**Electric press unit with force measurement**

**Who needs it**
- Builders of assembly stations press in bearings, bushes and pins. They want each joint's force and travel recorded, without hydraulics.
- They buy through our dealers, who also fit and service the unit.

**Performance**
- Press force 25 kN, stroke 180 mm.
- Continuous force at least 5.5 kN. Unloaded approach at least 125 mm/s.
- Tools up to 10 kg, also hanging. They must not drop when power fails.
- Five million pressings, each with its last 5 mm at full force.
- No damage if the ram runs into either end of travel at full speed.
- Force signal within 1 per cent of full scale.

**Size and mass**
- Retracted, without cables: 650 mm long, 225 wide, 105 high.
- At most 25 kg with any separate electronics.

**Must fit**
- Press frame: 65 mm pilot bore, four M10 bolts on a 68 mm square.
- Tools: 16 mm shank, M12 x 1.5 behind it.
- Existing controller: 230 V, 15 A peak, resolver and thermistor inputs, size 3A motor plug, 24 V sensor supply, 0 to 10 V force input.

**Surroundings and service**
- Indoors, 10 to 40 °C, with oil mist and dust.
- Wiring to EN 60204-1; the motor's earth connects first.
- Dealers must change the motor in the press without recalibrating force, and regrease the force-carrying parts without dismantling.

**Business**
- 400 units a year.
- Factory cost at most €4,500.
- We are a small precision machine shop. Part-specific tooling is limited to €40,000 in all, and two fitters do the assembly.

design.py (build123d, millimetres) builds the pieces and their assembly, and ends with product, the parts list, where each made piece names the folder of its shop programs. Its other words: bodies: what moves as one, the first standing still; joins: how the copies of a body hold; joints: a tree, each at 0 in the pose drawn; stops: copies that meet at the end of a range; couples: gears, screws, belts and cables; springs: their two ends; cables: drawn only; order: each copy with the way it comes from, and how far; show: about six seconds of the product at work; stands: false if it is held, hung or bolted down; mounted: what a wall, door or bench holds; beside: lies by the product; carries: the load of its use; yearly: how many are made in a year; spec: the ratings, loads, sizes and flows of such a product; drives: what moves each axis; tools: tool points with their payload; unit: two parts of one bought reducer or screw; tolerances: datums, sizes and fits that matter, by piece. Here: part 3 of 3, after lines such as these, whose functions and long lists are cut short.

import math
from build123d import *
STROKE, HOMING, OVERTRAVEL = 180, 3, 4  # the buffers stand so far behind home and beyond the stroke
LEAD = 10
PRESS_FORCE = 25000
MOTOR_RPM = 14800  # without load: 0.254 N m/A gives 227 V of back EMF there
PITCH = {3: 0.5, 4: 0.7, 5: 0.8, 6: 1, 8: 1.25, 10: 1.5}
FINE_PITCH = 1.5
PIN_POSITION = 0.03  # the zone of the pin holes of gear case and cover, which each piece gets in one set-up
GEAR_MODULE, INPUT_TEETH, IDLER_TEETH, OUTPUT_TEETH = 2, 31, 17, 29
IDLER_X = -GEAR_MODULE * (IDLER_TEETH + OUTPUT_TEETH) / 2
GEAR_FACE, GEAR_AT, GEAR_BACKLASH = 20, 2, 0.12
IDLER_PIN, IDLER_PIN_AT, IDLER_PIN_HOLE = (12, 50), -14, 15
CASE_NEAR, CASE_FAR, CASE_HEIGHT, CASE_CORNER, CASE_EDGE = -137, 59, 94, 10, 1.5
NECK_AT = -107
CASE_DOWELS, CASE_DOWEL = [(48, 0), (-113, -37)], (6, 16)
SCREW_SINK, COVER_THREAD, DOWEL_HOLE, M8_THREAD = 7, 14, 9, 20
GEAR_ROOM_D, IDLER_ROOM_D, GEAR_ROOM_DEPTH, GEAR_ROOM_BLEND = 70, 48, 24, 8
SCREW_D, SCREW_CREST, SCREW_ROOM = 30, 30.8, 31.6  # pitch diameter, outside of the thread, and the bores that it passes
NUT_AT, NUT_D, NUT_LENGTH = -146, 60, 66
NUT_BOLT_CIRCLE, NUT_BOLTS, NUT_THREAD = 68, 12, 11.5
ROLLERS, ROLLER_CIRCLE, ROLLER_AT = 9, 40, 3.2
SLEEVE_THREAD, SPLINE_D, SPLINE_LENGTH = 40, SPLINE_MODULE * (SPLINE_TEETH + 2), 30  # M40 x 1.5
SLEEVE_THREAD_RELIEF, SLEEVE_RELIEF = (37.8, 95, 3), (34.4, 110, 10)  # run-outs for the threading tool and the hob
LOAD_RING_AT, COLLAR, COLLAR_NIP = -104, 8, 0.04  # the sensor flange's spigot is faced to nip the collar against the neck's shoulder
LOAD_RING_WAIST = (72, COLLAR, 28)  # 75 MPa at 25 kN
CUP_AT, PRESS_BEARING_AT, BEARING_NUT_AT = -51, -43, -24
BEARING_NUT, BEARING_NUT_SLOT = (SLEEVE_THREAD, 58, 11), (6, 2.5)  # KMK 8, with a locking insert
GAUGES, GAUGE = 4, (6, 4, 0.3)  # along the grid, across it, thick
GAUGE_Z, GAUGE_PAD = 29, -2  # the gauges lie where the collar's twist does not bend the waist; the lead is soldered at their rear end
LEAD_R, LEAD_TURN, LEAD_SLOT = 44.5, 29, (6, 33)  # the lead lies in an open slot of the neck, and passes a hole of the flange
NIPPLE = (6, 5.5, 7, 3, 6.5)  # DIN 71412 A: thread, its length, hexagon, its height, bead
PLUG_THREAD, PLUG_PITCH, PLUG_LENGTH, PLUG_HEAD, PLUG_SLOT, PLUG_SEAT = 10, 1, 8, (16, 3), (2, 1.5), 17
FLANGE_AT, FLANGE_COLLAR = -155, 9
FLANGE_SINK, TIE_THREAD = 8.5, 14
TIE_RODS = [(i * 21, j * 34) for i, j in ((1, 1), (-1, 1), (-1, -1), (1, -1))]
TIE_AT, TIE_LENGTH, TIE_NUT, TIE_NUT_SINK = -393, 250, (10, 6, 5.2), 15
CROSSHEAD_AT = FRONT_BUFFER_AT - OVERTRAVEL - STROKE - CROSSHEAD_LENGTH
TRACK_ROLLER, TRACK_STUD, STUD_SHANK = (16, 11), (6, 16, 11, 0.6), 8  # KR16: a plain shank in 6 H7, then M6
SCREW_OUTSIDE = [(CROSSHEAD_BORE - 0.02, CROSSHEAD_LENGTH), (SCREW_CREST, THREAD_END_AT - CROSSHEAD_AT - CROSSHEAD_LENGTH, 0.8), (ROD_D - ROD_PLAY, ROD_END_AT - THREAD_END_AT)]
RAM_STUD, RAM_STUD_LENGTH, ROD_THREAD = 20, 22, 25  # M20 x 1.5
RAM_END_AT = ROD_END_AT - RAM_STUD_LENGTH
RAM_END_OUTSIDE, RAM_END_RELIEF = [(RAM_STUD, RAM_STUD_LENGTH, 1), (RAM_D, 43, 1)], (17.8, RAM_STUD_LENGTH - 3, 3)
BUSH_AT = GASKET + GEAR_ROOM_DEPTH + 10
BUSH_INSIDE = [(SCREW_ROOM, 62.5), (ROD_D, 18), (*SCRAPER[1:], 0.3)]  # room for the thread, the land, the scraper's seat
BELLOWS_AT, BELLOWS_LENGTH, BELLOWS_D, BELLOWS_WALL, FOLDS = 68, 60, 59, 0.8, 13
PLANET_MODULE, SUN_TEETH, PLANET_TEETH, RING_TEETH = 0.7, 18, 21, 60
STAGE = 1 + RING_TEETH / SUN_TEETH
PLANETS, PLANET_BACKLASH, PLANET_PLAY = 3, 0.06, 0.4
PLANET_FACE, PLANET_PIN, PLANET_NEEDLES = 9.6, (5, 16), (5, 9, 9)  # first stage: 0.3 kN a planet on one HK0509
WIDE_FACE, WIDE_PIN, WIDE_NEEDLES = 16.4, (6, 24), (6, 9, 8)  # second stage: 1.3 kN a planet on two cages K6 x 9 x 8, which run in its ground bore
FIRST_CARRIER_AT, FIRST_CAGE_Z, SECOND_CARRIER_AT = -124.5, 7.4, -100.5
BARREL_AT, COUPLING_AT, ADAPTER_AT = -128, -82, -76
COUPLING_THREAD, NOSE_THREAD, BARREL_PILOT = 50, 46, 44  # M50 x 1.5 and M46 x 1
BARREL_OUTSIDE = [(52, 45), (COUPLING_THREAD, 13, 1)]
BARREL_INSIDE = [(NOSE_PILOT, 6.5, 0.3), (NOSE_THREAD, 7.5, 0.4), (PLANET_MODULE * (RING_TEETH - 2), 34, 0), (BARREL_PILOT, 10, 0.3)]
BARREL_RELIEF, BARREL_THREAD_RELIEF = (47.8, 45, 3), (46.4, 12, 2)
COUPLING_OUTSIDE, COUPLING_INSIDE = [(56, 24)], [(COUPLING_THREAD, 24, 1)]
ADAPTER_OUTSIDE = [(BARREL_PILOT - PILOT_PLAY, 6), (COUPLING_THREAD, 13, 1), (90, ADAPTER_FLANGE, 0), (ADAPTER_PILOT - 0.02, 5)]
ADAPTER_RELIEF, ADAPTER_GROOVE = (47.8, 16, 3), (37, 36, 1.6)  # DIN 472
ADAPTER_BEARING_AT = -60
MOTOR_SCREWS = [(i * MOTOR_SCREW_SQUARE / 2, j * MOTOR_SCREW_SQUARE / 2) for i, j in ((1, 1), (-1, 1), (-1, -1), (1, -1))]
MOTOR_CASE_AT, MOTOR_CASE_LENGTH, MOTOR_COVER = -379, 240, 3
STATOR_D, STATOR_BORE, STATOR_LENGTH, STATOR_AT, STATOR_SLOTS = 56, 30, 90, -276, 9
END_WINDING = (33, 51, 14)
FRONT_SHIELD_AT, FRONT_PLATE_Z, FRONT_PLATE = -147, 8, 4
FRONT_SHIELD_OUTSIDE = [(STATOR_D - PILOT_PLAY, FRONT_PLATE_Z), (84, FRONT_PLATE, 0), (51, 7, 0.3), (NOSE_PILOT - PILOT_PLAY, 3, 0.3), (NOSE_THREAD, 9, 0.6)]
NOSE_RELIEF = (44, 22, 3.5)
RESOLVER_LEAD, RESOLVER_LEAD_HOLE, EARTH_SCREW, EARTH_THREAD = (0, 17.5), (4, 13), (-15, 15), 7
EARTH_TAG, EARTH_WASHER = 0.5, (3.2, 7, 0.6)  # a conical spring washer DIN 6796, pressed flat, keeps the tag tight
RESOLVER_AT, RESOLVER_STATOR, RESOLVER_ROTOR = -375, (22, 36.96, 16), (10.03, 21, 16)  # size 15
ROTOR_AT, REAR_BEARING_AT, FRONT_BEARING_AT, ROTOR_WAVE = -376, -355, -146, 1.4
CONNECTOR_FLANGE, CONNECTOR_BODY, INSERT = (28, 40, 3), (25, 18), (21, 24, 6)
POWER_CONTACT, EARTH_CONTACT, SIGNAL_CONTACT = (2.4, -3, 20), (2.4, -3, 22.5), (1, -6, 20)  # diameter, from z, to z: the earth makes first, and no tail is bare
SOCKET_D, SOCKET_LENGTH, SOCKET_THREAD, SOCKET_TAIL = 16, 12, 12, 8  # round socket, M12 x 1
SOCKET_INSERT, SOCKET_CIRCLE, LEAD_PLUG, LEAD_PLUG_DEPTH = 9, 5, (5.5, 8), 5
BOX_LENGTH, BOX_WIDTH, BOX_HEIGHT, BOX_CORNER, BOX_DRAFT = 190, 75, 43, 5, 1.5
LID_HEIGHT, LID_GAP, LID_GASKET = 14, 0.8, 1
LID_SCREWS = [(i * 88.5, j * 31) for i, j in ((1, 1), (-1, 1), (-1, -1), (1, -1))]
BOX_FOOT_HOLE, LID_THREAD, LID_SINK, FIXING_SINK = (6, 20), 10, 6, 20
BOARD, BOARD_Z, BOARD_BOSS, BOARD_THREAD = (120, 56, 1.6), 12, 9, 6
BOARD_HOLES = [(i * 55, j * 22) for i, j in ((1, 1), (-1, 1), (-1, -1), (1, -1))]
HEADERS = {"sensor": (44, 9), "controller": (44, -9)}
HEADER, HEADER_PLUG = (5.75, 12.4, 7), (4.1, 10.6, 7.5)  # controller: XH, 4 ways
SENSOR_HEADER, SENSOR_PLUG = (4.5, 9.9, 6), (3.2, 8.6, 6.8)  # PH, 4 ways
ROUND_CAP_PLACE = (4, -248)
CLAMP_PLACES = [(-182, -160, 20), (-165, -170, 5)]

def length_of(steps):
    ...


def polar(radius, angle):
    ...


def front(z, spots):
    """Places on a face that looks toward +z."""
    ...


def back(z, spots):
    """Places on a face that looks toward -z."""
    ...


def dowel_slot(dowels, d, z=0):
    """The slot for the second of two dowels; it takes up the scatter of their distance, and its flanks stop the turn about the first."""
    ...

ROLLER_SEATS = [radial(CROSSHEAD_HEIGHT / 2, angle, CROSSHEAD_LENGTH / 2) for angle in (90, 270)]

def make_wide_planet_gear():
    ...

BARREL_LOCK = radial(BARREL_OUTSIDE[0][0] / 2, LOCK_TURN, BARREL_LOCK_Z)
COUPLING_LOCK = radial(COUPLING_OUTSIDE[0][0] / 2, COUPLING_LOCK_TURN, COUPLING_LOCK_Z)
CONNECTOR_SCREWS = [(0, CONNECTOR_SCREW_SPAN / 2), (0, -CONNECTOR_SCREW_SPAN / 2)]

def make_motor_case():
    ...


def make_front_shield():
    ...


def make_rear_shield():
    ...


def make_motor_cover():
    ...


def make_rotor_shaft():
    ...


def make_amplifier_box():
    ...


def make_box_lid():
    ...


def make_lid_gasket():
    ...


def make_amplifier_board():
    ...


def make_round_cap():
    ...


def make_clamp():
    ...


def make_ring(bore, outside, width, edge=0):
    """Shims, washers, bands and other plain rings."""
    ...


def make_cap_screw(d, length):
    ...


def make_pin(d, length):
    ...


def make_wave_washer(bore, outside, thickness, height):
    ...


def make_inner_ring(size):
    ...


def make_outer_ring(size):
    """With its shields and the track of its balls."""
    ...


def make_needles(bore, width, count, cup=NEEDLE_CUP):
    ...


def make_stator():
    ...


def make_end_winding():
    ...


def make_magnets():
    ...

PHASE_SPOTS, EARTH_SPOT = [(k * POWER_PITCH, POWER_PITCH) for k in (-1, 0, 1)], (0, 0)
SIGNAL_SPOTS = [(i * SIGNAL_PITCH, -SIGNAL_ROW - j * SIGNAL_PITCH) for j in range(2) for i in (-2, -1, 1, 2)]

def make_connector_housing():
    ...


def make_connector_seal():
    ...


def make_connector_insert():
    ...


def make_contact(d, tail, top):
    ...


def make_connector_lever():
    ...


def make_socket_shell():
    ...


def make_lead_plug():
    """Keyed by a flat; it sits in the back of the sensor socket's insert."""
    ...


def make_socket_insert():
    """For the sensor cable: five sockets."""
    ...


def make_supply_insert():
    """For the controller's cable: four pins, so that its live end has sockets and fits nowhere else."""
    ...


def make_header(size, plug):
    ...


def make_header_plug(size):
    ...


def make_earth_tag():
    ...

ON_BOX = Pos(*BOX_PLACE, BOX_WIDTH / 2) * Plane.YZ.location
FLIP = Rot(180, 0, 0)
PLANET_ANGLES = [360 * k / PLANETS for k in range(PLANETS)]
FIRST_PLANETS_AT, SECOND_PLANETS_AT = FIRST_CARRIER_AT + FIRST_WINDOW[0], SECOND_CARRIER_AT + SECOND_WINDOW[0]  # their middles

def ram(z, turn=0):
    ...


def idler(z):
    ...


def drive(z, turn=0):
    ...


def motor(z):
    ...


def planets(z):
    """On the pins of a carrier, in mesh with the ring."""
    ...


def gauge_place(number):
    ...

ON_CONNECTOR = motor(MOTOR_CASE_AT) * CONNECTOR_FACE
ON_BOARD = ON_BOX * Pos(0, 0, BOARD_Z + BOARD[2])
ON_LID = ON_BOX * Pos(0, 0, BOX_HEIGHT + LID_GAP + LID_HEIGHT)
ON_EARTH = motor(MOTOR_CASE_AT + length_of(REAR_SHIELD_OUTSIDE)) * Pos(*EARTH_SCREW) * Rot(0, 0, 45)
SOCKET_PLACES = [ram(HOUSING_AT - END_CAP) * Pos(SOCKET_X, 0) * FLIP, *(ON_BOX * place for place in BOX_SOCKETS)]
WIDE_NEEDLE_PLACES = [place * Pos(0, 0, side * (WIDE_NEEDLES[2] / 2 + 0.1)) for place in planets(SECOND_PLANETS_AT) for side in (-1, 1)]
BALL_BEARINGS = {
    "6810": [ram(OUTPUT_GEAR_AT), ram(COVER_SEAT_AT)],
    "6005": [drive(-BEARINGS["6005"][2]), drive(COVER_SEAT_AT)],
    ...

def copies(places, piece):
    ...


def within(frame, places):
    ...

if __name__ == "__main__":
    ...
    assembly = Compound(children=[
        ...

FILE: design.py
        *copies(planets(FIRST_PLANETS_AT), make_needles(*PLANET_NEEDLES[::2], 10)),  # Planet needles
        *copies(planets(FIRST_CARRIER_AT + FIRST_CAGE_Z), make_pin(*PLANET_PIN)),  # Planet pin
        *copies(planets(SECOND_PLANETS_AT - WIDE_FACE / 2), make_wide_planet_gear()),  # Wide planet gear
        *copies(WIDE_NEEDLE_PLACES, make_needles(*WIDE_NEEDLES[::2], 10, cup=0)),  # Wide planet needles
        *copies(planets(SECOND_CARRIER_AT), make_pin(*WIDE_PIN)),  # Wide planet pin
        *copies(BALL_BEARINGS["6804"], make_inner_ring("6804")),  # Carrier bearing inner
        *copies(BALL_BEARINGS["6804"], make_outer_ring("6804")),  # Carrier bearing outer
        motor(FRONT_SHIELD_AT) * make_front_shield(),  # Front shield-1
        motor(MOTOR_CASE_AT) * make_motor_case(),  # Motor case-1
        motor(MOTOR_CASE_AT) * make_rear_shield(),  # Rear shield-1
        motor(MOTOR_CASE_AT - MOTOR_COVER) * make_motor_cover(),  # Motor cover-1
        *copies(within(motor(0), front(FRONT_SHIELD_AT + FRONT_PLATE_Z + FRONT_PLATE, MOTOR_SCREWS) + back(MOTOR_CASE_AT - MOTOR_COVER, MOTOR_SCREWS)), make_cap_screw(4, 12)),  # Motor screw
        motor(STATOR_AT) * make_stator(),  # Stator-1
        *copies([motor(STATOR_AT) * FLIP, motor(STATOR_AT + STATOR_LENGTH)], make_end_winding()),  # End winding
        drive(ROTOR_AT) * make_rotor_shaft(),  # Rotor shaft-1
        drive(STATOR_AT) * make_magnets(),  # Rotor magnets-1
        *copies(BALL_BEARINGS["6002"], make_inner_ring("6002")),  # Front bearing inner
        *copies(BALL_BEARINGS["6002"], make_outer_ring("6002")),  # Front bearing outer
        *copies(BALL_BEARINGS["6001"], make_inner_ring("6001")),  # Rear bearing inner
        *copies(BALL_BEARINGS["6001"], make_outer_ring("6001")),  # Rear bearing outer
        drive(REAR_BEARING_AT - ROTOR_WAVE) * make_wave_washer(23, 27.6, 0.3, ROTOR_WAVE),  # Rotor wave washer-1
        drive(RESOLVER_AT) * make_ring(*RESOLVER_STATOR, 0.4),  # Resolver stator-1
        drive(RESOLVER_AT) * make_ring(*RESOLVER_ROTOR, 0.4),  # Resolver rotor-1
        ON_EARTH * make_earth_tag(),  # Earth tag-1
        ON_EARTH * Pos(0, 0, EARTH_TAG) * make_ring(*EARTH_WASHER),  # Earth washer-1
        ON_EARTH * Pos(0, 0, EARTH_TAG + EARTH_WASHER[2]) * make_cap_screw(3, 6),  # Earth screw-1
        ON_CONNECTOR * make_connector_housing(),  # Connector housing-1
        ON_CONNECTOR * make_connector_seal(),  # Connector seal-1
        ON_CONNECTOR * make_connector_insert(),  # Connector insert-1
        *copies(within(ON_CONNECTOR, front(0, PHASE_SPOTS)), make_contact(*POWER_CONTACT)),  # Connector contact
        ON_CONNECTOR * Pos(*EARTH_SPOT) * make_contact(*EARTH_CONTACT),  # Earth contact-1
        *copies(within(ON_CONNECTOR, front(0, SIGNAL_SPOTS)), make_contact(*SIGNAL_CONTACT)),  # Signal contact
        ON_CONNECTOR * make_connector_lever(),  # Connector lever-1

        *copies(within(ON_CONNECTOR, front(CONNECTOR_FLANGE[2], CONNECTOR_SCREWS)), make_cap_screw(3, 8)),  # Connector screw
        *copies(SOCKET_PLACES[:2], make_socket_shell()),  # Socket shell
        *copies(SOCKET_PLACES[:2], make_socket_insert()),  # Socket insert
        *copies(SOCKET_PLACES[:2], make_lead_plug()),  # Lead plug
        SOCKET_PLACES[2] * make_socket_shell(),  # Supply shell-1
        SOCKET_PLACES[2] * make_supply_insert(),  # Supply insert-1
        ON_BOX * make_amplifier_box(),  # Amplifier box-1
        ON_BOX * Pos(0, 0, BOX_HEIGHT + (LID_GAP - LID_GASKET) / 2) * make_lid_gasket(),  # Lid gasket-1
        ON_LID * FLIP * make_box_lid(),  # Box lid-1
        *copies(within(ON_LID, front(-LID_SINK, LID_SCREWS)), make_cap_screw(4, 16)),  # Lid screw
        ON_BOX * Pos(0, 0, BOARD_Z) * make_amplifier_board(),  # Amplifier board-1
        *copies(within(ON_BOARD, front(0, BOARD_HOLES)), make_cap_screw(3, 6)),  # Board screw
        ON_BOARD * Pos(*HEADERS["controller"]) * make_header(HEADER, HEADER_PLUG),  # Board header-1
        ON_BOARD * Pos(*HEADERS["controller"]) * make_header_plug(HEADER_PLUG),  # Board plug-1
        ON_BOARD * Pos(*HEADERS["sensor"]) * make_header(SENSOR_HEADER, SENSOR_PLUG),  # Sensor header-1
        ON_BOARD * Pos(*HEADERS["sensor"]) * make_header_plug(SENSOR_PLUG),  # Sensor plug-1
        Pos(*ROUND_CAP_PLACE) * make_round_cap(),  # Round cap-1
        *copies([Pos(x, y) * Rot(0, 0, turn) for x, y, turn in CLAMP_PLACES], make_clamp()),  # Clamp
    ])


def point(place, x=0, y=0, z=0):
    return [round(v, 3) for v in (place * Pos(x, y, z)).position]


def heading(place, x, y, z):
    return [round(b - a, 3) for a, b in zip(point(place), point(place, x, y, z))]


def on_frame(place, spot, way=None):
    return ["frame", point(place, *spot), *([heading(place, *way)] if way else [])]


def named(piece, *numbers):
    return [f"{piece}-{n}" for n in numbers]


def all_of(piece, count):
    return named(piece, *range(1, count + 1))


def made(name, material, finish, **more):
    return {name: {"folder": name.lower().replace(" ", "_"), "material": material, "finish": finish, **more}}


def bought(name, what, finish=None, material=None, grams=None, **more):
    return {name: {key: value for key, value in dict(bought=what, finish=finish, material=material, grams=grams, **more).items() if value}}


def ball_bearing(name, size):
    what = f"BEARING {size}" if size != "6810" else "thin section bearing 50 x 65 x 7, radial, clearance C3, 6.1 kN"
    return {**bought(f"{name} inner", what, "ground steel"), **bought(f"{name} outer", what, "ground steel")}


def thread(male, d, pitch, z0, z1, x=0, y=0):
    return {"male": male, "d": d, "pitch": pitch, "from": [x, y, z0], "to": [x, y, z1]}


def pin_hole(x, y, z):
    return {"at": [x, y, z], "size": "H7", "position": PIN_POSITION}


def hinge(name, on, place):
    return {"name": name, "type": "hinge", "on": on, "moves": name, "at": point(place), "axis": heading(place, 0, 0, 1)}


def put(names, way=None, travel=0):
    return {"put": [names] if isinstance(names, str) else names, **({"from": way, "travel": travel} if way else {})}


def bearing(name, number=1):
    return [f"{name} inner-{number}", f"{name} outer-{number}"]


def group(name, *steps):
    return {"group": name, "steps": list(steps)}


AHEAD, BEHIND, ABOVE, BELOW, FAR = [1, 0, 0], [-1, 0, 0], [0, 0, 1], [0, 0, -1], [0, 1, 0]
OFF_CONNECTOR = heading(ON_CONNECTOR, 0, 0, 1)
ALUMINIUM, CAST_ALUMINIUM, PROFILE = "aluminium 6061-T6", "aluminium A356", "aluminium 6063-T6"
GEAR_STEEL, ALLOY_STEEL, STEEL, BEARING_STEEL = "case-hardening steel 16MnCr5", "alloy steel 42CrMo4", "steel C45", "bearing steel 100Cr6"
CASE_GREY, BOX_GREY, BLACK, ANODISED = "#9aa0a4 paint", "#8f99a8 paint", "#1b1c22 paint", "#22222b anodised"
ROLLER_SCREW = "planetary roller screw 30 x 10, five starts, nut with middle flange and grease hole, one end a hard ground rod 28 f7, 100 kN static"
THRUST_BEARING = "taper roller bearing 32008 X, 40 x 68 x 19"
PRESS_BEARING = "cylindrical roller thrust bearing 81208, 40 x 68 x 19, 83 kN dynamic, 255 kN static"
STRAIN_GAUGE = "foil strain gauge 350 ohm, 6 x 4, modulus-compensating for steel, with solder pads"
FRAMELESS_MOTOR = f"frameless brushless motor 56 x 90, 230 V, 3.1 A and 0.8 N m lasting, 13 A and 3.3 N m peak, {MOTOR_RPM} rpm, with PTC thermistor"
MOTOR_CONNECTOR = "industrial connector size 3A, bulkhead housing with lever, hybrid crimp insert: 3 power contacts 400 V 16 A, leading earth, 8 signal contacts 50 V"
ROUND_SOCKET = "round panel socket 16 mm, 5 female contacts, keyed, with a keyed lead plug behind, M12 x 1, 60 V, 3 A"
SUPPLY_INLET = "round panel connector 16 mm, 4 male contacts, keyed, M12 x 1, 60 V, 3 A"
BELLOWS = "round bellows 59 x 37, NBR, 13 folds, vented, 50 to 250 long, with cuffs for 36 and 32"
RESOLVER, CAM_FOLLOWER = "frameless resolver size 15, 7 V", "track roller with stud KR16, 16 x 11, M6"
IDLER_BEARING, PLANET_BEARING = "drawn cup needle bearing HK1210, 12 x 16 x 10", "drawn cup needle bearing HK0509, 5 x 9 x 9"
RAM_SPEED = MOTOR_RPM / STAGE**2 * INPUT_TEETH / OUTPUT_TEETH * LEAD / 60
CAGE_SPEED = (ROLLER_CIRCLE - SCREW_D / 2) / ROLLER_CIRCLE  # of the nut's
PLANET_NUMBERS = range(1, PLANETS + 1)
PLANET_BODIES = [f"planet {n}" for n in range(1, 2 * PLANETS + 1)]
PLANET_GEARS = all_of("Planet gear", PLANETS) + all_of("Wide planet gear", PLANETS)
CARRIER_OF = ["first carrier"] * PLANETS + ["second carrier"] * PLANETS
NUT_UNIT = ["Roller nut-1", *all_of("Roller clip", 2), *all_of("Roller ring gear", 2)]
ROLLER_SET = [*all_of("Roller", ROLLERS), *all_of("Roller carrier", 2)]
BRIDGE = ["Strain gauge-1", "Cross gauge-1", "Strain gauge-2", "Cross gauge-2"]  # its arms in turn: along the ram, round it, along, round


def planets_into(kind, needles):
    """Each planet takes its needle bearings, slides into its window and is pinned."""
    steps = []
    for n, angle in zip(PLANET_NUMBERS, PLANET_ANGLES):
        steps += [
            group(f"{kind.lower()} set {n}", put(f"{kind} gear-{n}"), put(needles(n), AHEAD, 20)),
            put(f"@{kind.lower()} set {n}", heading(drive(0, angle), 1, 0, 0), 25),
            put(f"{kind} pin-{n}", BEHIND, 35),
        ]
    return steps


def socket_into(number):
    return put([f"Socket shell-{number}", f"Socket insert-{number}", f"Lead plug-{number}"], heading(SOCKET_PLACES[number - 1], 0, 0, 1), 20)


def from_contact(spot, contact):
    return on_frame(ON_CONNECTOR, (*spot, contact[1]), (0, 0, -1))


def to_board(socket, tail, header, plug):
    x, y = HEADERS[header]
    return [on_frame(socket, (0, 0, tail), (0, 0, -1)), on_frame(ON_BOARD, (x + 12, y, 22), (-1, 0, 0)), on_frame(ON_BOARD, (x, y, plug[2] + 2), (0, 0, -1))]


def bridge_wire(number):
    """Along the load ring's waist, from one gauge to the next."""
    way = [(0.02, GAUGE[2]), (0.25, 0.8), (0.5, 0.8), (0.75, 0.8), (0.98, GAUGE[2])]
    return [on_frame(gauge_place(number + share), (LOAD_RING_WAIST[0] / 2 + lift, 0, 0), (0, 1, 0)) for share, lift in way]


WINDING_FACE = motor(STATOR_AT - END_WINDING[2])
WINDING_R = (END_WINDING[0] + END_WINDING[1]) / 4
PHASE_ENDS = (20, 100, 140)  # angles on the end winding
THERMISTOR_ANGLE = 60
LEAD_PLUG_BACK = LEAD_PLUG_DEPTH - SOCKET_TAIL - LEAD_PLUG[1]
SENSOR_LEAD = [
    on_frame(gauge_place(0), (LOAD_RING_WAIST[0] / 2 + GAUGE[2], 0, GAUGE_PAD), (1, 0, 0)),
    *(on_frame(ram(z, LEAD_TURN), (LEAD_R, 0, 0), (0, 0, -1)) for z in (LOAD_RING_AT + COLLAR, NECK_AT, FLANGE_AT)),
    on_frame(SOCKET_PLACES[0], (0, 0, LEAD_PLUG_BACK), (0, 0, 1)),
]
JOINT_FACE = [0, (GEAR_ROOM_D + CASE_HEIGHT) / 4, 0]  # a point on it, in case and cover alike
SLOT_FLANK = point(Pos(dowel_slot(CASE_DOWELS, CASE_DOWEL[0], DOWEL_HOLE / 2).edges().filter_by(GeomType.LINE)[0].center()))

product = {
    "name": "Electric press spindle, 25 kN x 180 mm, with offset drive and measuring amplifier",
    "yearly": 400,
    "pieces": {
        **made("Gear case", CAST_ALUMINIUM, CASE_GREY),
        **made("Gear cover", CAST_ALUMINIUM, CASE_GREY),
        **made("Case gasket", "card", "#8a4b2d paper"),  # oil-proof fibre jointing
        **made("Output gear", GEAR_STEEL, "ground steel"),
        **made("Idler gear", GEAR_STEEL, "ground steel"),
        **made("Input gear", GEAR_STEEL, "ground steel"),
        **made("Nut sleeve", ALLOY_STEEL, "bright steel", threads=[thread(True, SLEEVE_THREAD, FINE_PITCH, sum(SLEEVE_THREAD_RELIEF[1:]), SLEEVE_RELIEF[1])]),
        **made("Load ring", ALLOY_STEEL, "bright steel"),
        **made("Sensor flange", "ductile iron", BLACK, threads=[thread(False, 6, PITCH[6], 0, TIE_THREAD, *spot) for spot in TIE_RODS]),
        **made("Screw housing", PROFILE, BLACK),
        **made("End cap", ALLOY_STEEL, "blackened steel"),
        **made("Guide rail", ALLOY_STEEL, "ground steel"),
        **made("Crosshead", STEEL, "blackened steel"),
        **made("Ram end", ALLOY_STEEL, "blackened steel", threads=[thread(True, RAM_STUD, FINE_PITCH, 0, RAM_END_RELIEF[1])]),
        **made("Guide bush", "phosphor bronze", "bronze"),
        **made("Adapter", STEEL, "blackened steel", threads=[thread(True, COUPLING_THREAD, FINE_PITCH, ADAPTER_OUTSIDE[0][1], ADAPTER_RELIEF[1])]),
        # The ring has two threads, and the one that it shares with the barrel is left-hand
        **made("Coupling ring", STEEL, "#77726e steel", threads=[thread(False, COUPLING_THREAD, FINE_PITCH, 0, length_of(COUPLING_OUTSIDE))]),
        **made("Gearbox barrel", ALLOY_STEEL, "blackened steel", threads=[thread(False, NOSE_THREAD, 1, BARREL_INSIDE[0][1], BARREL_THREAD_RELIEF[1]), thread(True, COUPLING_THREAD, FINE_PITCH, sum(BARREL_RELIEF[1:]), length_of(BARREL_OUTSIDE))]),
        **made("First carrier", ALLOY_STEEL, "bright steel"),
        **made("Second carrier", ALLOY_STEEL, "bright steel"),
        **made("Sun gear", GEAR_STEEL, "ground steel"),
        **made("Planet gear", GEAR_STEEL, "ground steel"),
        **made("Wide planet gear", GEAR_STEEL, "ground steel"),
        **made("Front shield", ALUMINIUM, ANODISED, threads=[thread(True, NOSE_THREAD, 1, sum(NOSE_RELIEF[1:]), length_of(FRONT_SHIELD_OUTSIDE))]),
        **made("Motor case", PROFILE, ANODISED),
        **made("Rear shield", ALUMINIUM, "aluminium"),
        **made("Motor cover", "aluminium 5052-H32", ANODISED),
        **made("Rotor shaft", ALLOY_STEEL, "bright steel"),
        **made("Amplifier box", CAST_ALUMINIUM, BOX_GREY),
        **made("Box lid", CAST_ALUMINIUM, BOX_GREY),
        **made("Lid gasket", "rubber NBR", "black rubber"),
        **made("Amplifier board", "FR4", "green"),
        **made("Round cap", "stainless steel 303", "stainless steel"),
        **made("Clamp", STEEL, "#b59b55 zinc steel"),
        **bought("Roller screw", ROLLER_SCREW, "ground steel", BEARING_STEEL, 2480, threads=[thread(False, RAM_STUD, FINE_PITCH, length_of(SCREW_OUTSIDE), length_of(SCREW_OUTSIDE) - ROD_THREAD)]),
        **bought("Roller nut", ROLLER_SCREW, "ground steel", BEARING_STEEL, 530),
        **bought("Roller ring gear", ROLLER_SCREW, "bright steel", BEARING_STEEL, 13),
        **bought("Roller", ROLLER_SCREW, "ground steel", BEARING_STEEL, 31),
        **bought("Roller carrier", ROLLER_SCREW, "bright steel", STEEL, 33),
        **bought("Roller clip", ROLLER_SCREW, "blackened steel", "spring steel", 4.5),
        **bought("Thrust bearing cup", THRUST_BEARING, "ground steel", BEARING_STEEL, 85),
        **bought("Thrust bearing cone", THRUST_BEARING, "ground steel", BEARING_STEEL, 185),
        **bought("Press bearing washer", PRESS_BEARING, "ground steel", BEARING_STEEL, 85),
        **bought("Press bearing rollers", PRESS_BEARING, "ground steel", BEARING_STEEL, 175),
        **bought("Bearing nut", "slotted lock nut KMK 8 with locking insert, M40 x 1.5, 58 x 11", "bright steel", STEEL, 110, threads=[thread(False, SLEEVE_THREAD, FINE_PITCH, 0, BEARING_NUT[2])]),
        **ball_bearing("Output bearing", "6810"),
        **ball_bearing("Input bearing", "6005"),
        **ball_bearing("Shank bearing", "6003"),
        **ball_bearing("Carrier bearing", "6804"),
        **ball_bearing("Front bearing", "6002"),
        **ball_bearing("Rear bearing", "6001"),
        **bought("Idler needle cup", IDLER_BEARING, "bright steel", "case-hardened sheet steel", 2.4),
        **bought("Idler needles", IDLER_BEARING, "bright steel", BEARING_STEEL, 2.2),
        **bought("Planet needle cup", PLANET_BEARING, "bright steel", "case-hardened sheet steel", 1.1),
        **bought("Planet needles", PLANET_BEARING, "bright steel", BEARING_STEEL, 0.9),
        **bought("Wide planet needles", "needle roller and cage assembly K6 x 9 x 8, 2.6 kN dynamic, 2.3 kN static", "bright steel", BEARING_STEEL, 1),
        **bought("Track stud", CAM_FOLLOWER, "blackened steel", BEARING_STEEL, 9, threads=[thread(True, 6, PITCH[6], -TRACK_STUD[1], -STUD_SHANK)]),
        **bought("Track roller", CAM_FOLLOWER, "ground steel", BEARING_STEEL, 10),
        **bought("Idler washer", "axial bearing washer 12 x 24 x 1.5, bronze", "bronze", "phosphor bronze", 4.5),
        **bought("Carrier shim", "shim ring 15 x 21 x 0.5, steel, DIN 988", "steel", "steel strip, cold rolled", 0.7),
        **bought("Output wave washer", "wave spring washer for bearing 6810, 64.6 x 58 x 0.6, 100 N", "bright steel", "spring steel", 3, flexible=True),
        **bought("Input wave washer", "wave spring washer for bearing 6204, 46.6 x 39.2 x 0.6, 90 N", "bright steel", "spring steel", 2.4, flexible=True),
        **bought("Rotor wave washer", "wave spring washer for bearing 6001, 27.6 x 23 x 0.3, 40 N", "bright steel", "spring steel", 0.4, flexible=True),
        **bought("Buffer", "buffer ring 50 x 34 x 10, solid polyurethane 92 Shore A", "#b5832f rubber", "polyurethane rubber", 13),
        **bought("Bore circlip", "bore circlip DIN 472 35 x 1.5, groove 37 x 1.6", "blackened spring steel", "spring steel", 3.3, flexible=True),
        **bought("Shaft circlip", "shaft circlip DIN 471 17 x 1, groove 16.2 x 1.1", "blackened spring steel", "spring steel", 0.8, flexible=True),
        **bought("Cross pin", "hardened dowel pin 8 m6 x 45, steel, ISO 8734", "ground steel", "hardened steel, 60 HRC", 18),
        **bought("Idler pin", "hardened dowel pin 12 m6 x 50, steel, ISO 8734", "ground steel", "hardened steel, 60 HRC", 44),
        **bought("Planet pin", "hardened dowel pin 5 m6 x 16, steel, ISO 8734", "ground steel", "hardened steel, 60 HRC", 2.5),
        **bought("Wide planet pin", "hardened dowel pin 6 m6 x 24, steel, ISO 8734", "ground steel", "hardened steel, 60 HRC", 5.3),
        **bought("Dog pin", "hardened dowel pin 4 m6 x 10, steel, ISO 8734", "ground steel", "hardened steel, 60 HRC", 1),
        **bought("Case dowel", "ISO2338 6x16"),
        **bought("Housing dowel", "ISO2338 5x16"),
        **bought("Rail dowel", "hardened dowel pin 3 m6 x 16, steel, ISO 8734", "ground steel", "hardened steel, 60 HRC", 0.9),
        **bought("Ring pin", "ISO2338 3x8"),
        **bought("Scraper", "rod scraper 28 x 33 x 4, NBR", "black rubber", "rubber NBR", 1.2),
        **bought("Bellows", BELLOWS, "#2a2931 rubber", "rubber NBR", 46),
        **bought("Rear cuff", BELLOWS, "#2a2931 rubber", "rubber NBR", 3.7),
        **bought("Front cuff", BELLOWS, "#2a2931 rubber", "rubber NBR", 7.5),
        **bought("Bellows ring", "stepless clamp band 43 x 5, stainless", "polished stainless steel", "stainless steel 304", 4),
        **bought("Strain gauge", f"{STRAIN_GAUGE}, its grid laid along the ram", "#c8862a plastic", "polyimide and nickel-chromium foil", 0.05),
        **bought("Cross gauge", f"{STRAIN_GAUGE}, its grid laid round the ring", "#c8862a plastic", "polyimide and nickel-chromium foil", 0.05),
        **bought("Grease plug", "slotted screw plug M10 x 1, head 16, steel", "blackened steel", "mild steel S235", 9, threads=[thread(True, PLUG_THREAD, PLUG_PITCH, -1.5 * PLUG_PITCH, -PLUG_LENGTH)]),
        **bought("Grease nipple", "grease nipple M6, DIN 71412 A, straight", "zinc steel", "zinc steel", 3.1, threads=[thread(True, NIPPLE[0], PITCH[6], -NIPPLE[1], 0)]),
        **bought("Nut nipple", "drive-in funnel grease nipple 4 mm, DIN 3405", "zinc steel", "zinc steel", 0.7),
        **bought("Vent filter", "sintered bronze filter disc 8 x 3, 40 micron", "bronze", "sintered bronze", 0.8),
        **bought("Stator", FRAMELESS_MOTOR, "steel", "laminated silicon steel and copper", 900),
        **bought("End winding", FRAMELESS_MOTOR, "copper", "copper, potted", 70),
        **bought("Rotor magnets", FRAMELESS_MOTOR, "nickel", "steel sleeve with neodymium magnets", 260),
        **bought("Resolver stator", RESOLVER, "steel", "laminated steel and copper", 60),
        **bought("Resolver rotor", RESOLVER, "copper", "laminated steel and copper", 25),
        **bought("Connector housing", MOTOR_CONNECTOR, "zinc", "zinc", 22),
        **bought("Connector seal", MOTOR_CONNECTOR, "black rubber", "rubber NBR", 0.4),
        **bought("Connector insert", MOTOR_CONNECTOR, "#bdb9a6 plastic", "PC V0", 9),
        **bought("Connector contact", MOTOR_CONNECTOR, "silver", "brass C360", 0.8),
        **bought("Earth contact", MOTOR_CONNECTOR, "silver", "brass C360", 0.9),
        **bought("Signal contact", MOTOR_CONNECTOR, "gold", "brass C360", 0.2),
        **bought("Connector lever", MOTOR_CONNECTOR, "zinc steel", "steel DC01", 7),
        **bought("Earth tag", "solder tag M3, tinned brass", "tin", "brass C260", 0.2),
        **bought("Earth washer", "conical spring lock washer M3, DIN 6796, 3.2 x 7 x 0.6, 0.85 high when free", "zinc steel", "spring steel", 0.14),
        **bought("Socket shell", ROUND_SOCKET, "nickel", "brass, nickel plated", 10, threads=[thread(True, SOCKET_THREAD, 1, -SOCKET_TAIL, 0)]),
        **bought("Socket insert", ROUND_SOCKET, "black plastic", "PA6-GF30", 1.5),
        **bought("Lead plug", ROUND_SOCKET, "white plastic", "PA6", 0.3),
        **bought("Supply shell", SUPPLY_INLET, "nickel", "brass, nickel plated", 10, threads=[thread(True, SOCKET_THREAD, 1, -SOCKET_TAIL, 0)]),
        **bought("Supply insert", SUPPLY_INLET, "black plastic", "PA6-GF30", 1.2),
        **bought("Board header", "wire-to-board connector XH, 4 ways, keyed, 3 A", "white plastic", "PA6", 0.4),
        **bought("Board plug", "wire-to-board connector XH, 4 ways, keyed, 3 A", "white plastic", "PA6", 0.4),
        **bought("Sensor header", "wire-to-board connector PH, 4 ways, keyed, 2 A", "white plastic", "PA6", 0.2),
        **bought("Sensor plug", "wire-to-board connector PH, 4 ways, keyed, 2 A", "white plastic", "PA6", 0.2),
        # Socket screws and tie rods are of class 12.9, the tie nuts of class 12. Every thread that turns or travels, the rail screws and the lock screws are set with thread locker.
        **bought("Case screw", "ISO4762 M6x35", "blackened steel"),
        **bought("Cover screw", "ISO4762 M6x55", "blackened steel"),
        **bought("Sleeve screw", "ISO4762 M4x20", "blackened steel"),
        **bought("Flange screw", "ISO4762 M8x65"),
        **bought("Sunk flange screw", "ISO4762 M8x55"),
        **bought("Tie rod", f"ROD M6x{TIE_LENGTH}", "blackened steel", f"{ALLOY_STEEL}, class 12.9"),
        **bought("Tie nut", "ISO4032 M6", "blackened steel"),
        **bought("Rail screw", "ISO10642 M4x12", "blackened steel"),
        **bought("Tool screw", "ISO4762 M5x10", "blackened steel"),
        **bought("Adapter screw", "ISO4762 M8x35", "#77747c steel"),
        **bought("Motor screw", "ISO4762 M4x12", "blackened steel"),
        **bought("Connector screw", "ISO4762 M3x8"),
        **bought("Earth screw", "ISO4762 M3x6"),
        **bought("Board screw", "ISO4762 M3x6"),
        **bought("Lid screw", "ISO4762 M4x16"),
        **bought("Motor lock screw", "ISO4026 M3x4", "blackened steel"),
        **bought("Lock screw", "ISO4026 M3x3", "blackened steel"),
    },
    # The output gear turns with the nut on a spline, and the input gear with the second carrier on a hexagon; both can slide
    "bodies": {
        "frame": ["Gear case-1"],
        "ram": ["Roller screw-1", "Crosshead-1", "Cross pin-1", *all_of("Track stud", 2), "Ram end-1", "Tool screw-1", "Front cuff-1", "Bellows ring-2"],
        "upper track roller": ["Track roller-1"],
        "lower track roller": ["Track roller-2"],
        "roller set": ROLLER_SET,
        "nut": [*NUT_UNIT, "Nut nipple-1", "Nut sleeve-1", *all_of("Sleeve screw", NUT_BOLTS), "Thrust bearing cone-1", "Press bearing rollers-1", "Bearing nut-1", "Output gear-1", *all_of("Output bearing inner", 2)],
        "idler": ["Idler gear-1", *all_of("Idler needle cup", 2)],
        "second carrier": ["Second carrier-1", "Input gear-1", *all_of("Input bearing inner", 2), *all_of("Shank bearing inner", 2), "Shaft circlip-1", *all_of("Wide planet pin", PLANETS), *all_of("Wide planet needles", 2 * PLANETS)],
        "first carrier": ["First carrier-1", "Sun gear-2", "Carrier shim-1", "Carrier bearing inner-1", *all_of("Planet pin", PLANETS), *all_of("Planet needles", PLANETS)],
        **{f"planet {n}": [f"Planet gear-{n}", f"Planet needle cup-{n}"] for n in PLANET_NUMBERS},
        **{f"planet {PLANETS + n}": [f"Wide planet gear-{n}"] for n in PLANET_NUMBERS},
        "rotor": ["Rotor shaft-1", "Rotor magnets-1", "Sun gear-1", "Resolver rotor-1", "Front bearing inner-1", "Rear bearing inner-1"],
    },
    "joins": [
        *([pin, "Gear case-1", "press"] for pin in ("Idler pin-1", *all_of("Case dowel", 2))),
        *([pin, "Sensor flange-1", "press"] for pin in all_of("Housing dowel", 2)),
        *([pin, "Adapter-1", "press"] for pin in all_of("Dog pin", 2)),
        *([pin, "First carrier-1", "press"] for pin in all_of("Planet pin", PLANETS)),
        *([pin, "Second carrier-1", "press"] for pin in all_of("Wide planet pin", PLANETS)),
        *([f"Planet needle cup-{n}", f"Planet gear-{n}", "press"] for n in PLANET_NUMBERS),
        *([cup, "Idler gear-1", "press"] for cup in all_of("Idler needle cup", 2)),
        *([ring, "Output gear-1", "press"] for ring in all_of("Output bearing inner", 2)),
        *([ring, "Input gear-1", "press"] for ring in all_of("Input bearing inner", 2)),
        *([ring, "Second carrier-1", "press"] for ring in all_of("Shank bearing inner", 2)),
        *([ring, "Rotor shaft-1", "press"] for ring in ("Front bearing inner-1", "Rear bearing inner-1", "Sun gear-1")),
        *([ring, "First carrier-1", "press"] for ring in ("Carrier bearing inner-1", "Sun gear-2")),
        *([ring, "Nut sleeve-1", "press"] for ring in ("Thrust bearing cone-1", "Press bearing rollers-1")),
        ["Nut nipple-1", "Roller nut-1", "press"],
        ["Ring pin-1", "Load ring-1", "press"],
        ["Cross pin-1", "Crosshead-1", "press"],
        ["Guide bush-1", "Gear cover-1", "press"],
        ["Scraper-1", "Guide bush-1", "press"],
        ["Vent filter-1", "End cap-1", "glue"],
        ["Rear shield-1", "Motor case-1", "press"],
        ["Stator-1", "Motor case-1", "glue"],
        ["Resolver stator-1", "Rear shield-1", "glue"],
        *([ring, "Rotor shaft-1", "glue"] for ring in ("Rotor magnets-1", "Resolver rotor-1")),
        *([f"Rail dowel-{n}", f"Guide rail-{n}", "press"] for n in (1, 2)),
        ["Buffer-1", "End cap-1", "glue"],
        ["Buffer-2", "Sensor flange-1", "glue"],
        *([gauge, "Load ring-1", "glue"] for gauge in BRIDGE),
        *([header, "Amplifier board-1", "solder"] for header in ("Board header-1", "Sensor header-1")),
        *(["Rear cuff-1", other, "clamp"] for other in ("Guide bush-1", "Bellows ring-1")),
        *(["Front cuff-1", other, "clamp"] for other in ("Ram end-1", "Bellows ring-2")),
        *([f"Socket insert-{n}", f"Socket shell-{n}", "press"] for n in (1, 2)),  # as bought
        ["Supply insert-1", "Supply shell-1", "press"],  # as bought
    ],
    "joints": [
        {"name": "stroke", "type": "slide", "on": "frame", "moves": "ram", "at": point(ram(BUSH_AT + BUSH_INSIDE[0][1])), "axis": AHEAD, "range": [-HOMING, STROKE + OVERTRAVEL]},
        *(hinge(name, "ram", ram(CROSSHEAD_AT) * seat) for name, seat in zip(("upper track roller", "lower track roller"), ROLLER_SEATS)),
        hinge("nut", "frame", ram(CUP_AT)),
        hinge("roller set", "frame", ram(NUT_AT)),
        hinge("idler", "frame", idler(GEAR_AT)),
        hinge("second carrier", "frame", drive(ADAPTER_BEARING_AT)),
        hinge("first carrier", "frame", drive(FIRST_CARRIER_AT)),
        *(hinge(body, carrier, place) for body, carrier, place in zip(PLANET_BODIES, CARRIER_OF, planets(FIRST_PLANETS_AT) + planets(SECOND_PLANETS_AT))),
        hinge("rotor", "frame", drive(STATOR_AT)),
    ],
    "stops": [
        {"joint": "stroke", "at": -HOMING, "between": ["Crosshead-1", "Buffer-1"]},
        {"joint": "stroke", "at": STROKE + OVERTRAVEL, "between": ["Crosshead-1", "Buffer-2"]},
    ],
    "couples": [
        {"follows": "roller set", "drive": "stroke", "ratio": -360 / LEAD * CAGE_SPEED, "between": ["Roller-1", "Roller screw-1"], "unit": True},
        {"follows": "nut", "drive": "roller set", "ratio": 1 / CAGE_SPEED, "between": ["Roller nut-1", "Roller-1"], "unit": True},
        *({"follows": f"{side} track roller", "drive": "stroke", "friction": True, "between": [f"Track roller-{n}", f"Guide rail-{n}"]} for n, side in enumerate(("upper", "lower"), 1)),
        {"follows": "idler", "drive": "nut", "ratio": -OUTPUT_TEETH / IDLER_TEETH, "between": ["Idler gear-1", "Output gear-1"]},
        {"follows": "second carrier", "drive": "idler", "ratio": -IDLER_TEETH / INPUT_TEETH, "between": ["Input gear-1", "Idler gear-1"]},
        *({"follows": body, "drive": carrier, "ratio": -RING_TEETH / PLANET_TEETH, "between": [gear, "Gearbox barrel-1"]} for body, carrier, gear in zip(PLANET_BODIES, CARRIER_OF, PLANET_GEARS)),
        {"follows": "first carrier", "drive": "planet 4", "ratio": -STAGE * PLANET_TEETH / RING_TEETH, "between": ["Sun gear-2", "Wide planet gear-1"]},
        {"follows": "rotor", "drive": "planet 1", "ratio": -STAGE * PLANET_TEETH / RING_TEETH, "between": ["Sun gear-1", "Planet gear-1"]},
    ],
    "springs": [{"copy": "Bellows-1", "from": ["frame", point(ram(BELLOWS_AT))], "to": ["ram", point(ram(BELLOWS_AT + BELLOWS_LENGTH))]}],
    # 3.3 N m x 17.57 x 0.9 for the gears gives 52 N m at the nut, and 26 kN on a lead of 10 at 80 per cent; 0.8 N m lasting gives 6.3 kN.
    # The top speed is without load. There is no brake: when the power is off, only the bearings' and gears' drag resists a hanging tool, which can sink.
    # The controller finds home by creeping onto the rear buffer, counts the resolver's turns from there, and keeps the ram between 0 and STROKE.
    "drives": [{"joint": "stroke", "by": ["Stator-1", "Rotor magnets-1"], "rated": 6300, "peak": PRESS_FORCE, "speed": round(RAM_SPEED), "brake": False}],
    "tools": [{"on": "Ram end-1", "at": point(ram(RAM_END_AT + length_of(RAM_END_OUTSIDE))), "payload_kg": 10}],
    # The controller, with the fuses, the power stage and the stop circuit that cuts it, has a cabinet of its own; the cables to it belong to the station.
    # Motor rail: three phases, 230 V, 13 A peak, from the power stage through the three power contacts of the motor connector to the winding.
    # Earth: through the leading middle contact to the tag on the rear shield, which is pressed into the case's bare bore.
    # Amplifier rail: 24 V, 40 mA, from the controller through the male connector next to the box's lid, which also returns the force signal.
    # Bridge rail: 10 V, 30 mA, from the amplifier's regulator through the box's female socket, the station's sensor cable and the socket in the end cap to the four gauges.
    # Two gauges along the ram and two across it give 4.3 mV at 25 kN, and the amplifier 4 V; its two trimmers set balance and span against a reference cell.
    # The gauges' factor falls with warmth as the load ring's modulus does, so the span stays as it was set.
    # The sensor lead ends on one gauge; its four cores go to the bridge's four corners
    "cables": [
        *({"d": 1.6, "finish": colour, "through": [from_contact(spot, POWER_CONTACT), on_frame(WINDING_FACE, (*polar(WINDING_R, angle), 0), (0, 0, 1))]} for spot, angle, colour in zip(PHASE_SPOTS, PHASE_ENDS, ("brown plastic", "black plastic", "grey plastic"))),
        {"d": 1.6, "finish": "green plastic", "through": [from_contact(EARTH_SPOT, EARTH_CONTACT), on_frame(ON_EARTH, (8, 0, EARTH_TAG), (0, 0, -1))]},
        {"d": 1.4, "finish": "white plastic", "through": [from_contact(SIGNAL_SPOTS[0], SIGNAL_CONTACT), on_frame(WINDING_FACE, (*polar(WINDING_R, THERMISTOR_ANGLE), 0), (0, 0, 1))]},
        {"d": 3, "finish": "grey plastic", "through": [from_contact(SIGNAL_SPOTS[5], SIGNAL_CONTACT), on_frame(motor(REAR_BEARING_AT + 8), (*RESOLVER_LEAD, 0), (0, 0, -1)), on_frame(motor(RESOLVER_AT + RESOLVER_STATOR[2]), (*RESOLVER_LEAD, 0), (0, 0, -1))]},
        {"d": 2.5, "finish": "grey plastic", "through": SENSOR_LEAD},
        *({"d": 0.6, "finish": "red plastic", "through": bridge_wire(n)} for n in range(GAUGES)),
        {"d": 2.5, "finish": "grey plastic", "through": to_board(SOCKET_PLACES[1], LEAD_PLUG_BACK, "sensor", SENSOR_PLUG)},
        {"d": 2.5, "finish": "grey plastic", "through": to_board(SOCKET_PLACES[2], -SOCKET_TAIL, "controller", HEADER_PLUG)},
    ],
    # The roller screw, ram end and coupling ring are screwed in along their moves, and the barrel onto the motor at the bench; the nut comes on a mounting tube, which the screw pushes out
    "order": [
        put("Gear case-1"),
        put(["Idler pin-1", *all_of("Case dowel", 2)], AHEAD, 50),
        put("Idler washer-1", AHEAD, 45),
        put("Output wave washer-1", AHEAD, 20),
        group("output shaft", put("Output gear-1"), put(bearing("Output bearing", 1), BEHIND, 15)),
        put("@output shaft", AHEAD, 50),
        group("input shaft", put("Input gear-1"), put(bearing("Input bearing", 1), BEHIND, 40), put(bearing("Input bearing", 2), AHEAD, 20)),
        put("@input shaft", AHEAD, 75),
        group("idler set", put("Idler gear-1"), put(["Idler needle cup-1", "Idler needles-1"], BEHIND, 15), put(["Idler needle cup-2", "Idler needles-2"], AHEAD, 15)),
        put("@idler set", AHEAD, 45),
        put("Idler washer-2", AHEAD, 20),
        put(bearing("Output bearing", 2), AHEAD, 15),
        put("Case gasket-1", AHEAD, 45),
        group("cover", put("Gear cover-1"), put("Guide bush-1", BEHIND, 125), put("Scraper-1", AHEAD, 10), put(["Output wave washer-2", "Input wave washer-1"], BEHIND, 45)),
        put("@cover", AHEAD, 45),
        put(all_of("Case screw", 4), BEHIND, 45),
        put(all_of("Cover screw", 2), AHEAD, 70),
        put("Grease nipple-1", FAR, 25),
        group(
            "load cell",
            put("Load ring-1"),
            put("Ring pin-1", heading(ram(0, -LEAD_TURN), 1, 0, 0), 15),
            *(put(gauge, heading(gauge_place(k), 1, 0, 0), 10) for k, gauge in enumerate(BRIDGE)),
            put("Thrust bearing cup-1", BEHIND, 60),
        ),
        group("roller nut", put(NUT_UNIT + ROLLER_SET), put("Nut nipple-1", FAR, 10)),
        group(
            "nut cartridge",
            put("Nut sleeve-1"),
            put("Thrust bearing cone-1", AHEAD, 105),
            put("@load cell", AHEAD, 140),
            put(["Press bearing washer-1", "Press bearing rollers-1"], AHEAD, 80),
            put("Bearing nut-1", AHEAD, 60),
            put("@roller nut", BEHIND, 50),
            put(all_of("Sleeve screw", NUT_BOLTS), BEHIND, 45),
        ),
        put("@nut cartridge", BEHIND, 145),
        group("flange", put("Sensor flange-1"), put(all_of("Housing dowel", 2), BEHIND, 15), put("Buffer-2", BEHIND, 15), put("Grease plug-2", FAR, 20)),
        put("@flange", BEHIND, 50),
        put(all_of("Flange screw", 2) + all_of("Sunk flange screw", 2), BEHIND, 80),
        group(
            "screw",
            put("Roller screw-1"),
            put("Crosshead-1", BEHIND, 25),
            put("Cross pin-1", FAR, 55),
            put(["Track stud-1", "Track roller-1"], ABOVE, 25),
            put(["Track stud-2", "Track roller-2"], BELOW, 25),
        ),
        put("@screw", BEHIND, 300),
        put(all_of("Tie rod", 4), BEHIND, 255),
        *(group(f"rail {n}", put(f"Guide rail-{n}"), put(f"Rail dowel-{n}", AHEAD, 15)) for n in (1, 2)),
        group("housing", put("Screw housing-1"), put("@rail 1", AHEAD, 235), put("Rail screw-1", ABOVE, 20), put("@rail 2", AHEAD, 235), put("Rail screw-2", BELOW, 20), put("Grease plug-1", FAR, 20)),
        put("@housing", BEHIND, 250),
        group("rear stop", put("End cap-1"), put("Vent filter-1", BEHIND, 10), put("Buffer-1", AHEAD, 15), socket_into(1)),
        put("@rear stop", BEHIND, 20),
        put(all_of("Tie nut", 4), BEHIND, 15),
        put("Ram end-1", AHEAD, 30),
        group("bellows set", put(["Bellows-1", "Rear cuff-1", "Front cuff-1"]), put("Bellows ring-1", BEHIND, 15), put("Bellows ring-2", AHEAD, 15)),
        put("@bellows set", AHEAD, 120),
        put("Tool screw-1", ABOVE, 20),

        group(
            "gearbox output",
            put("Adapter-1"),
            put("Dog pin-1", ABOVE, 25),
            put("Dog pin-2", BELOW, 25),
            put(bearing("Shank bearing", 1), AHEAD, 30),
            put(bearing("Shank bearing", 2), AHEAD, 20),
            put("Bore circlip-1", AHEAD, 10),
            group("second stage", put("Second carrier-1"), *planets_into("Wide planet", lambda n: named("Wide planet needles", 2 * n - 1, 2 * n))),
            put("@second stage", BEHIND, 70),
            put("Shaft circlip-1", AHEAD, 30),
        ),
        put("@gearbox output", BEHIND, 35),
        put(all_of("Adapter screw", 2), BEHIND, 45),
        put("Coupling ring-1", BEHIND, 45),
        group("first stage", put("First carrier-1"), put("Sun gear-2", AHEAD, 15), *planets_into("Planet", lambda n: [f"Planet needle cup-{n}", f"Planet needles-{n}"]), put("Carrier shim-1", AHEAD, 25), put(bearing("Carrier bearing"), BEHIND, 10)),
        group(
            "motor",
            put("Motor case-1"),
            put(["Stator-1", *all_of("End winding", 2)], AHEAD, 160),
            group("rear end", put("Rear shield-1"), put("Earth tag-1", AHEAD, 10), put("Earth washer-1", AHEAD, 10), put("Earth screw-1", AHEAD, 10), put("Rotor wave washer-1", AHEAD, 15), put("Resolver stator-1", BEHIND, 25)),
            put("@rear end", BEHIND, 45),
            group("rotor set", put("Rotor shaft-1"), put("Rotor magnets-1", AHEAD, 165), put(bearing("Rear bearing"), BEHIND, 35), put(bearing("Front bearing"), AHEAD, 35), put("Sun gear-1", AHEAD, 15)),
            put("@rotor set", AHEAD, 245),
            put("Front shield-1", AHEAD, 50),
            put(named("Motor screw", 1, 2, 3, 4), AHEAD, 35),
            put("Resolver rotor-1", BEHIND, 25),
            put("Motor cover-1", BEHIND, 10),
            put(named("Motor screw", 5, 6, 7, 8), BEHIND, 20),
            put(["Connector housing-1", "Connector seal-1", "Connector insert-1", *all_of("Connector contact", len(PHASE_SPOTS)), "Earth contact-1", *all_of("Signal contact", len(SIGNAL_SPOTS)), "Connector lever-1"], OFF_CONNECTOR, 20),
            put(all_of("Connector screw", 2), OFF_CONNECTOR, 30),
            put("@first stage", AHEAD, 30),
            put("Gearbox barrel-1", AHEAD, 55),
            put("Motor lock screw-1", heading(drive(BARREL_AT) * BARREL_LOCK, 0, 0, 1), 10),
        ),
        put("@motor", BEHIND, 40),
        put("Lock screw-1", heading(drive(COUPLING_AT) * COUPLING_LOCK, 0, 0, 1), 10),
        group(
            "amplifier",
            put("Amplifier box-1"),
            socket_into(2),
            put(["Supply shell-1", "Supply insert-1"], heading(SOCKET_PLACES[2], 0, 0, 1), 15),
            group("board", put("Amplifier board-1"), put(["Board header-1", "Sensor header-1"], AHEAD, 10)),
            put("@board", AHEAD, 40),
            put(all_of("Board screw", 4), AHEAD, 40),
            put(["Board plug-1", "Sensor plug-1"], AHEAD, 35),
            put("Lid gasket-1", AHEAD, 10),
            put("Box lid-1", AHEAD, 10),
            put(all_of("Lid screw", 4), AHEAD, 30),
        ),
        put("@amplifier", ABOVE, 100),
        put(["Round cap-1", *all_of("Clamp", 2)], ABOVE, 100),
    ],
    # Case and cover are measured from their joint face and their dowels, so that the idler pin finds its seat in the cover
    "tolerances": {
        "Gear case": {"datums": [JOINT_FACE, *([x, y, -DOWEL_HOLE / 2] for x, y in CASE_DOWELS)], "features": [pin_hole(x, y, -DOWEL_HOLE / 2) for x, y in (*CASE_DOWELS, (IDLER_X, 0))]},
        "Gear cover": {"datums": [JOINT_FACE, [*CASE_DOWELS[0], DOWEL_HOLE / 2], SLOT_FLANK], "features": [pin_hole(*CASE_DOWELS[0], DOWEL_HOLE / 2), pin_hole(IDLER_X, 0, GEAR_ROOM_DEPTH + IDLER_PIN_HOLE / 2)]},
    },
    "show": [{"move": {"stroke": 150}, "seconds": 1.8}, {"move": {"stroke": 175}, "seconds": 1.8, "steady": True}, {"move": {"stroke": 175}, "seconds": 0.5}, {"move": {"stroke": 0}, "seconds": 2.1}],
    "stands": False,
    "mounted": ["Gear case-1", "Gear cover-1", "Amplifier box-1"],
    "beside": ["Round cap-1", *all_of("Clamp", 2)],
    "carries": [{"on": ["Ram end-1"], "newtons": PRESS_FORCE, "way": BEHIND}],
    "spec": {
        "grams": 22000,
        "volts": 230,
        "loads": [{"on": "End cap-1", "newtons": PRESS_FORCE, "way": BEHIND}],  # the drive runs the ram into the rear buffer
        "work": [{"drive": "stroke", "by": "motor", "out": "stroke", "travel": HOMING + STROKE + OVERTRAVEL, "newtons": PRESS_FORCE, "rated": 26000}],
    },
}
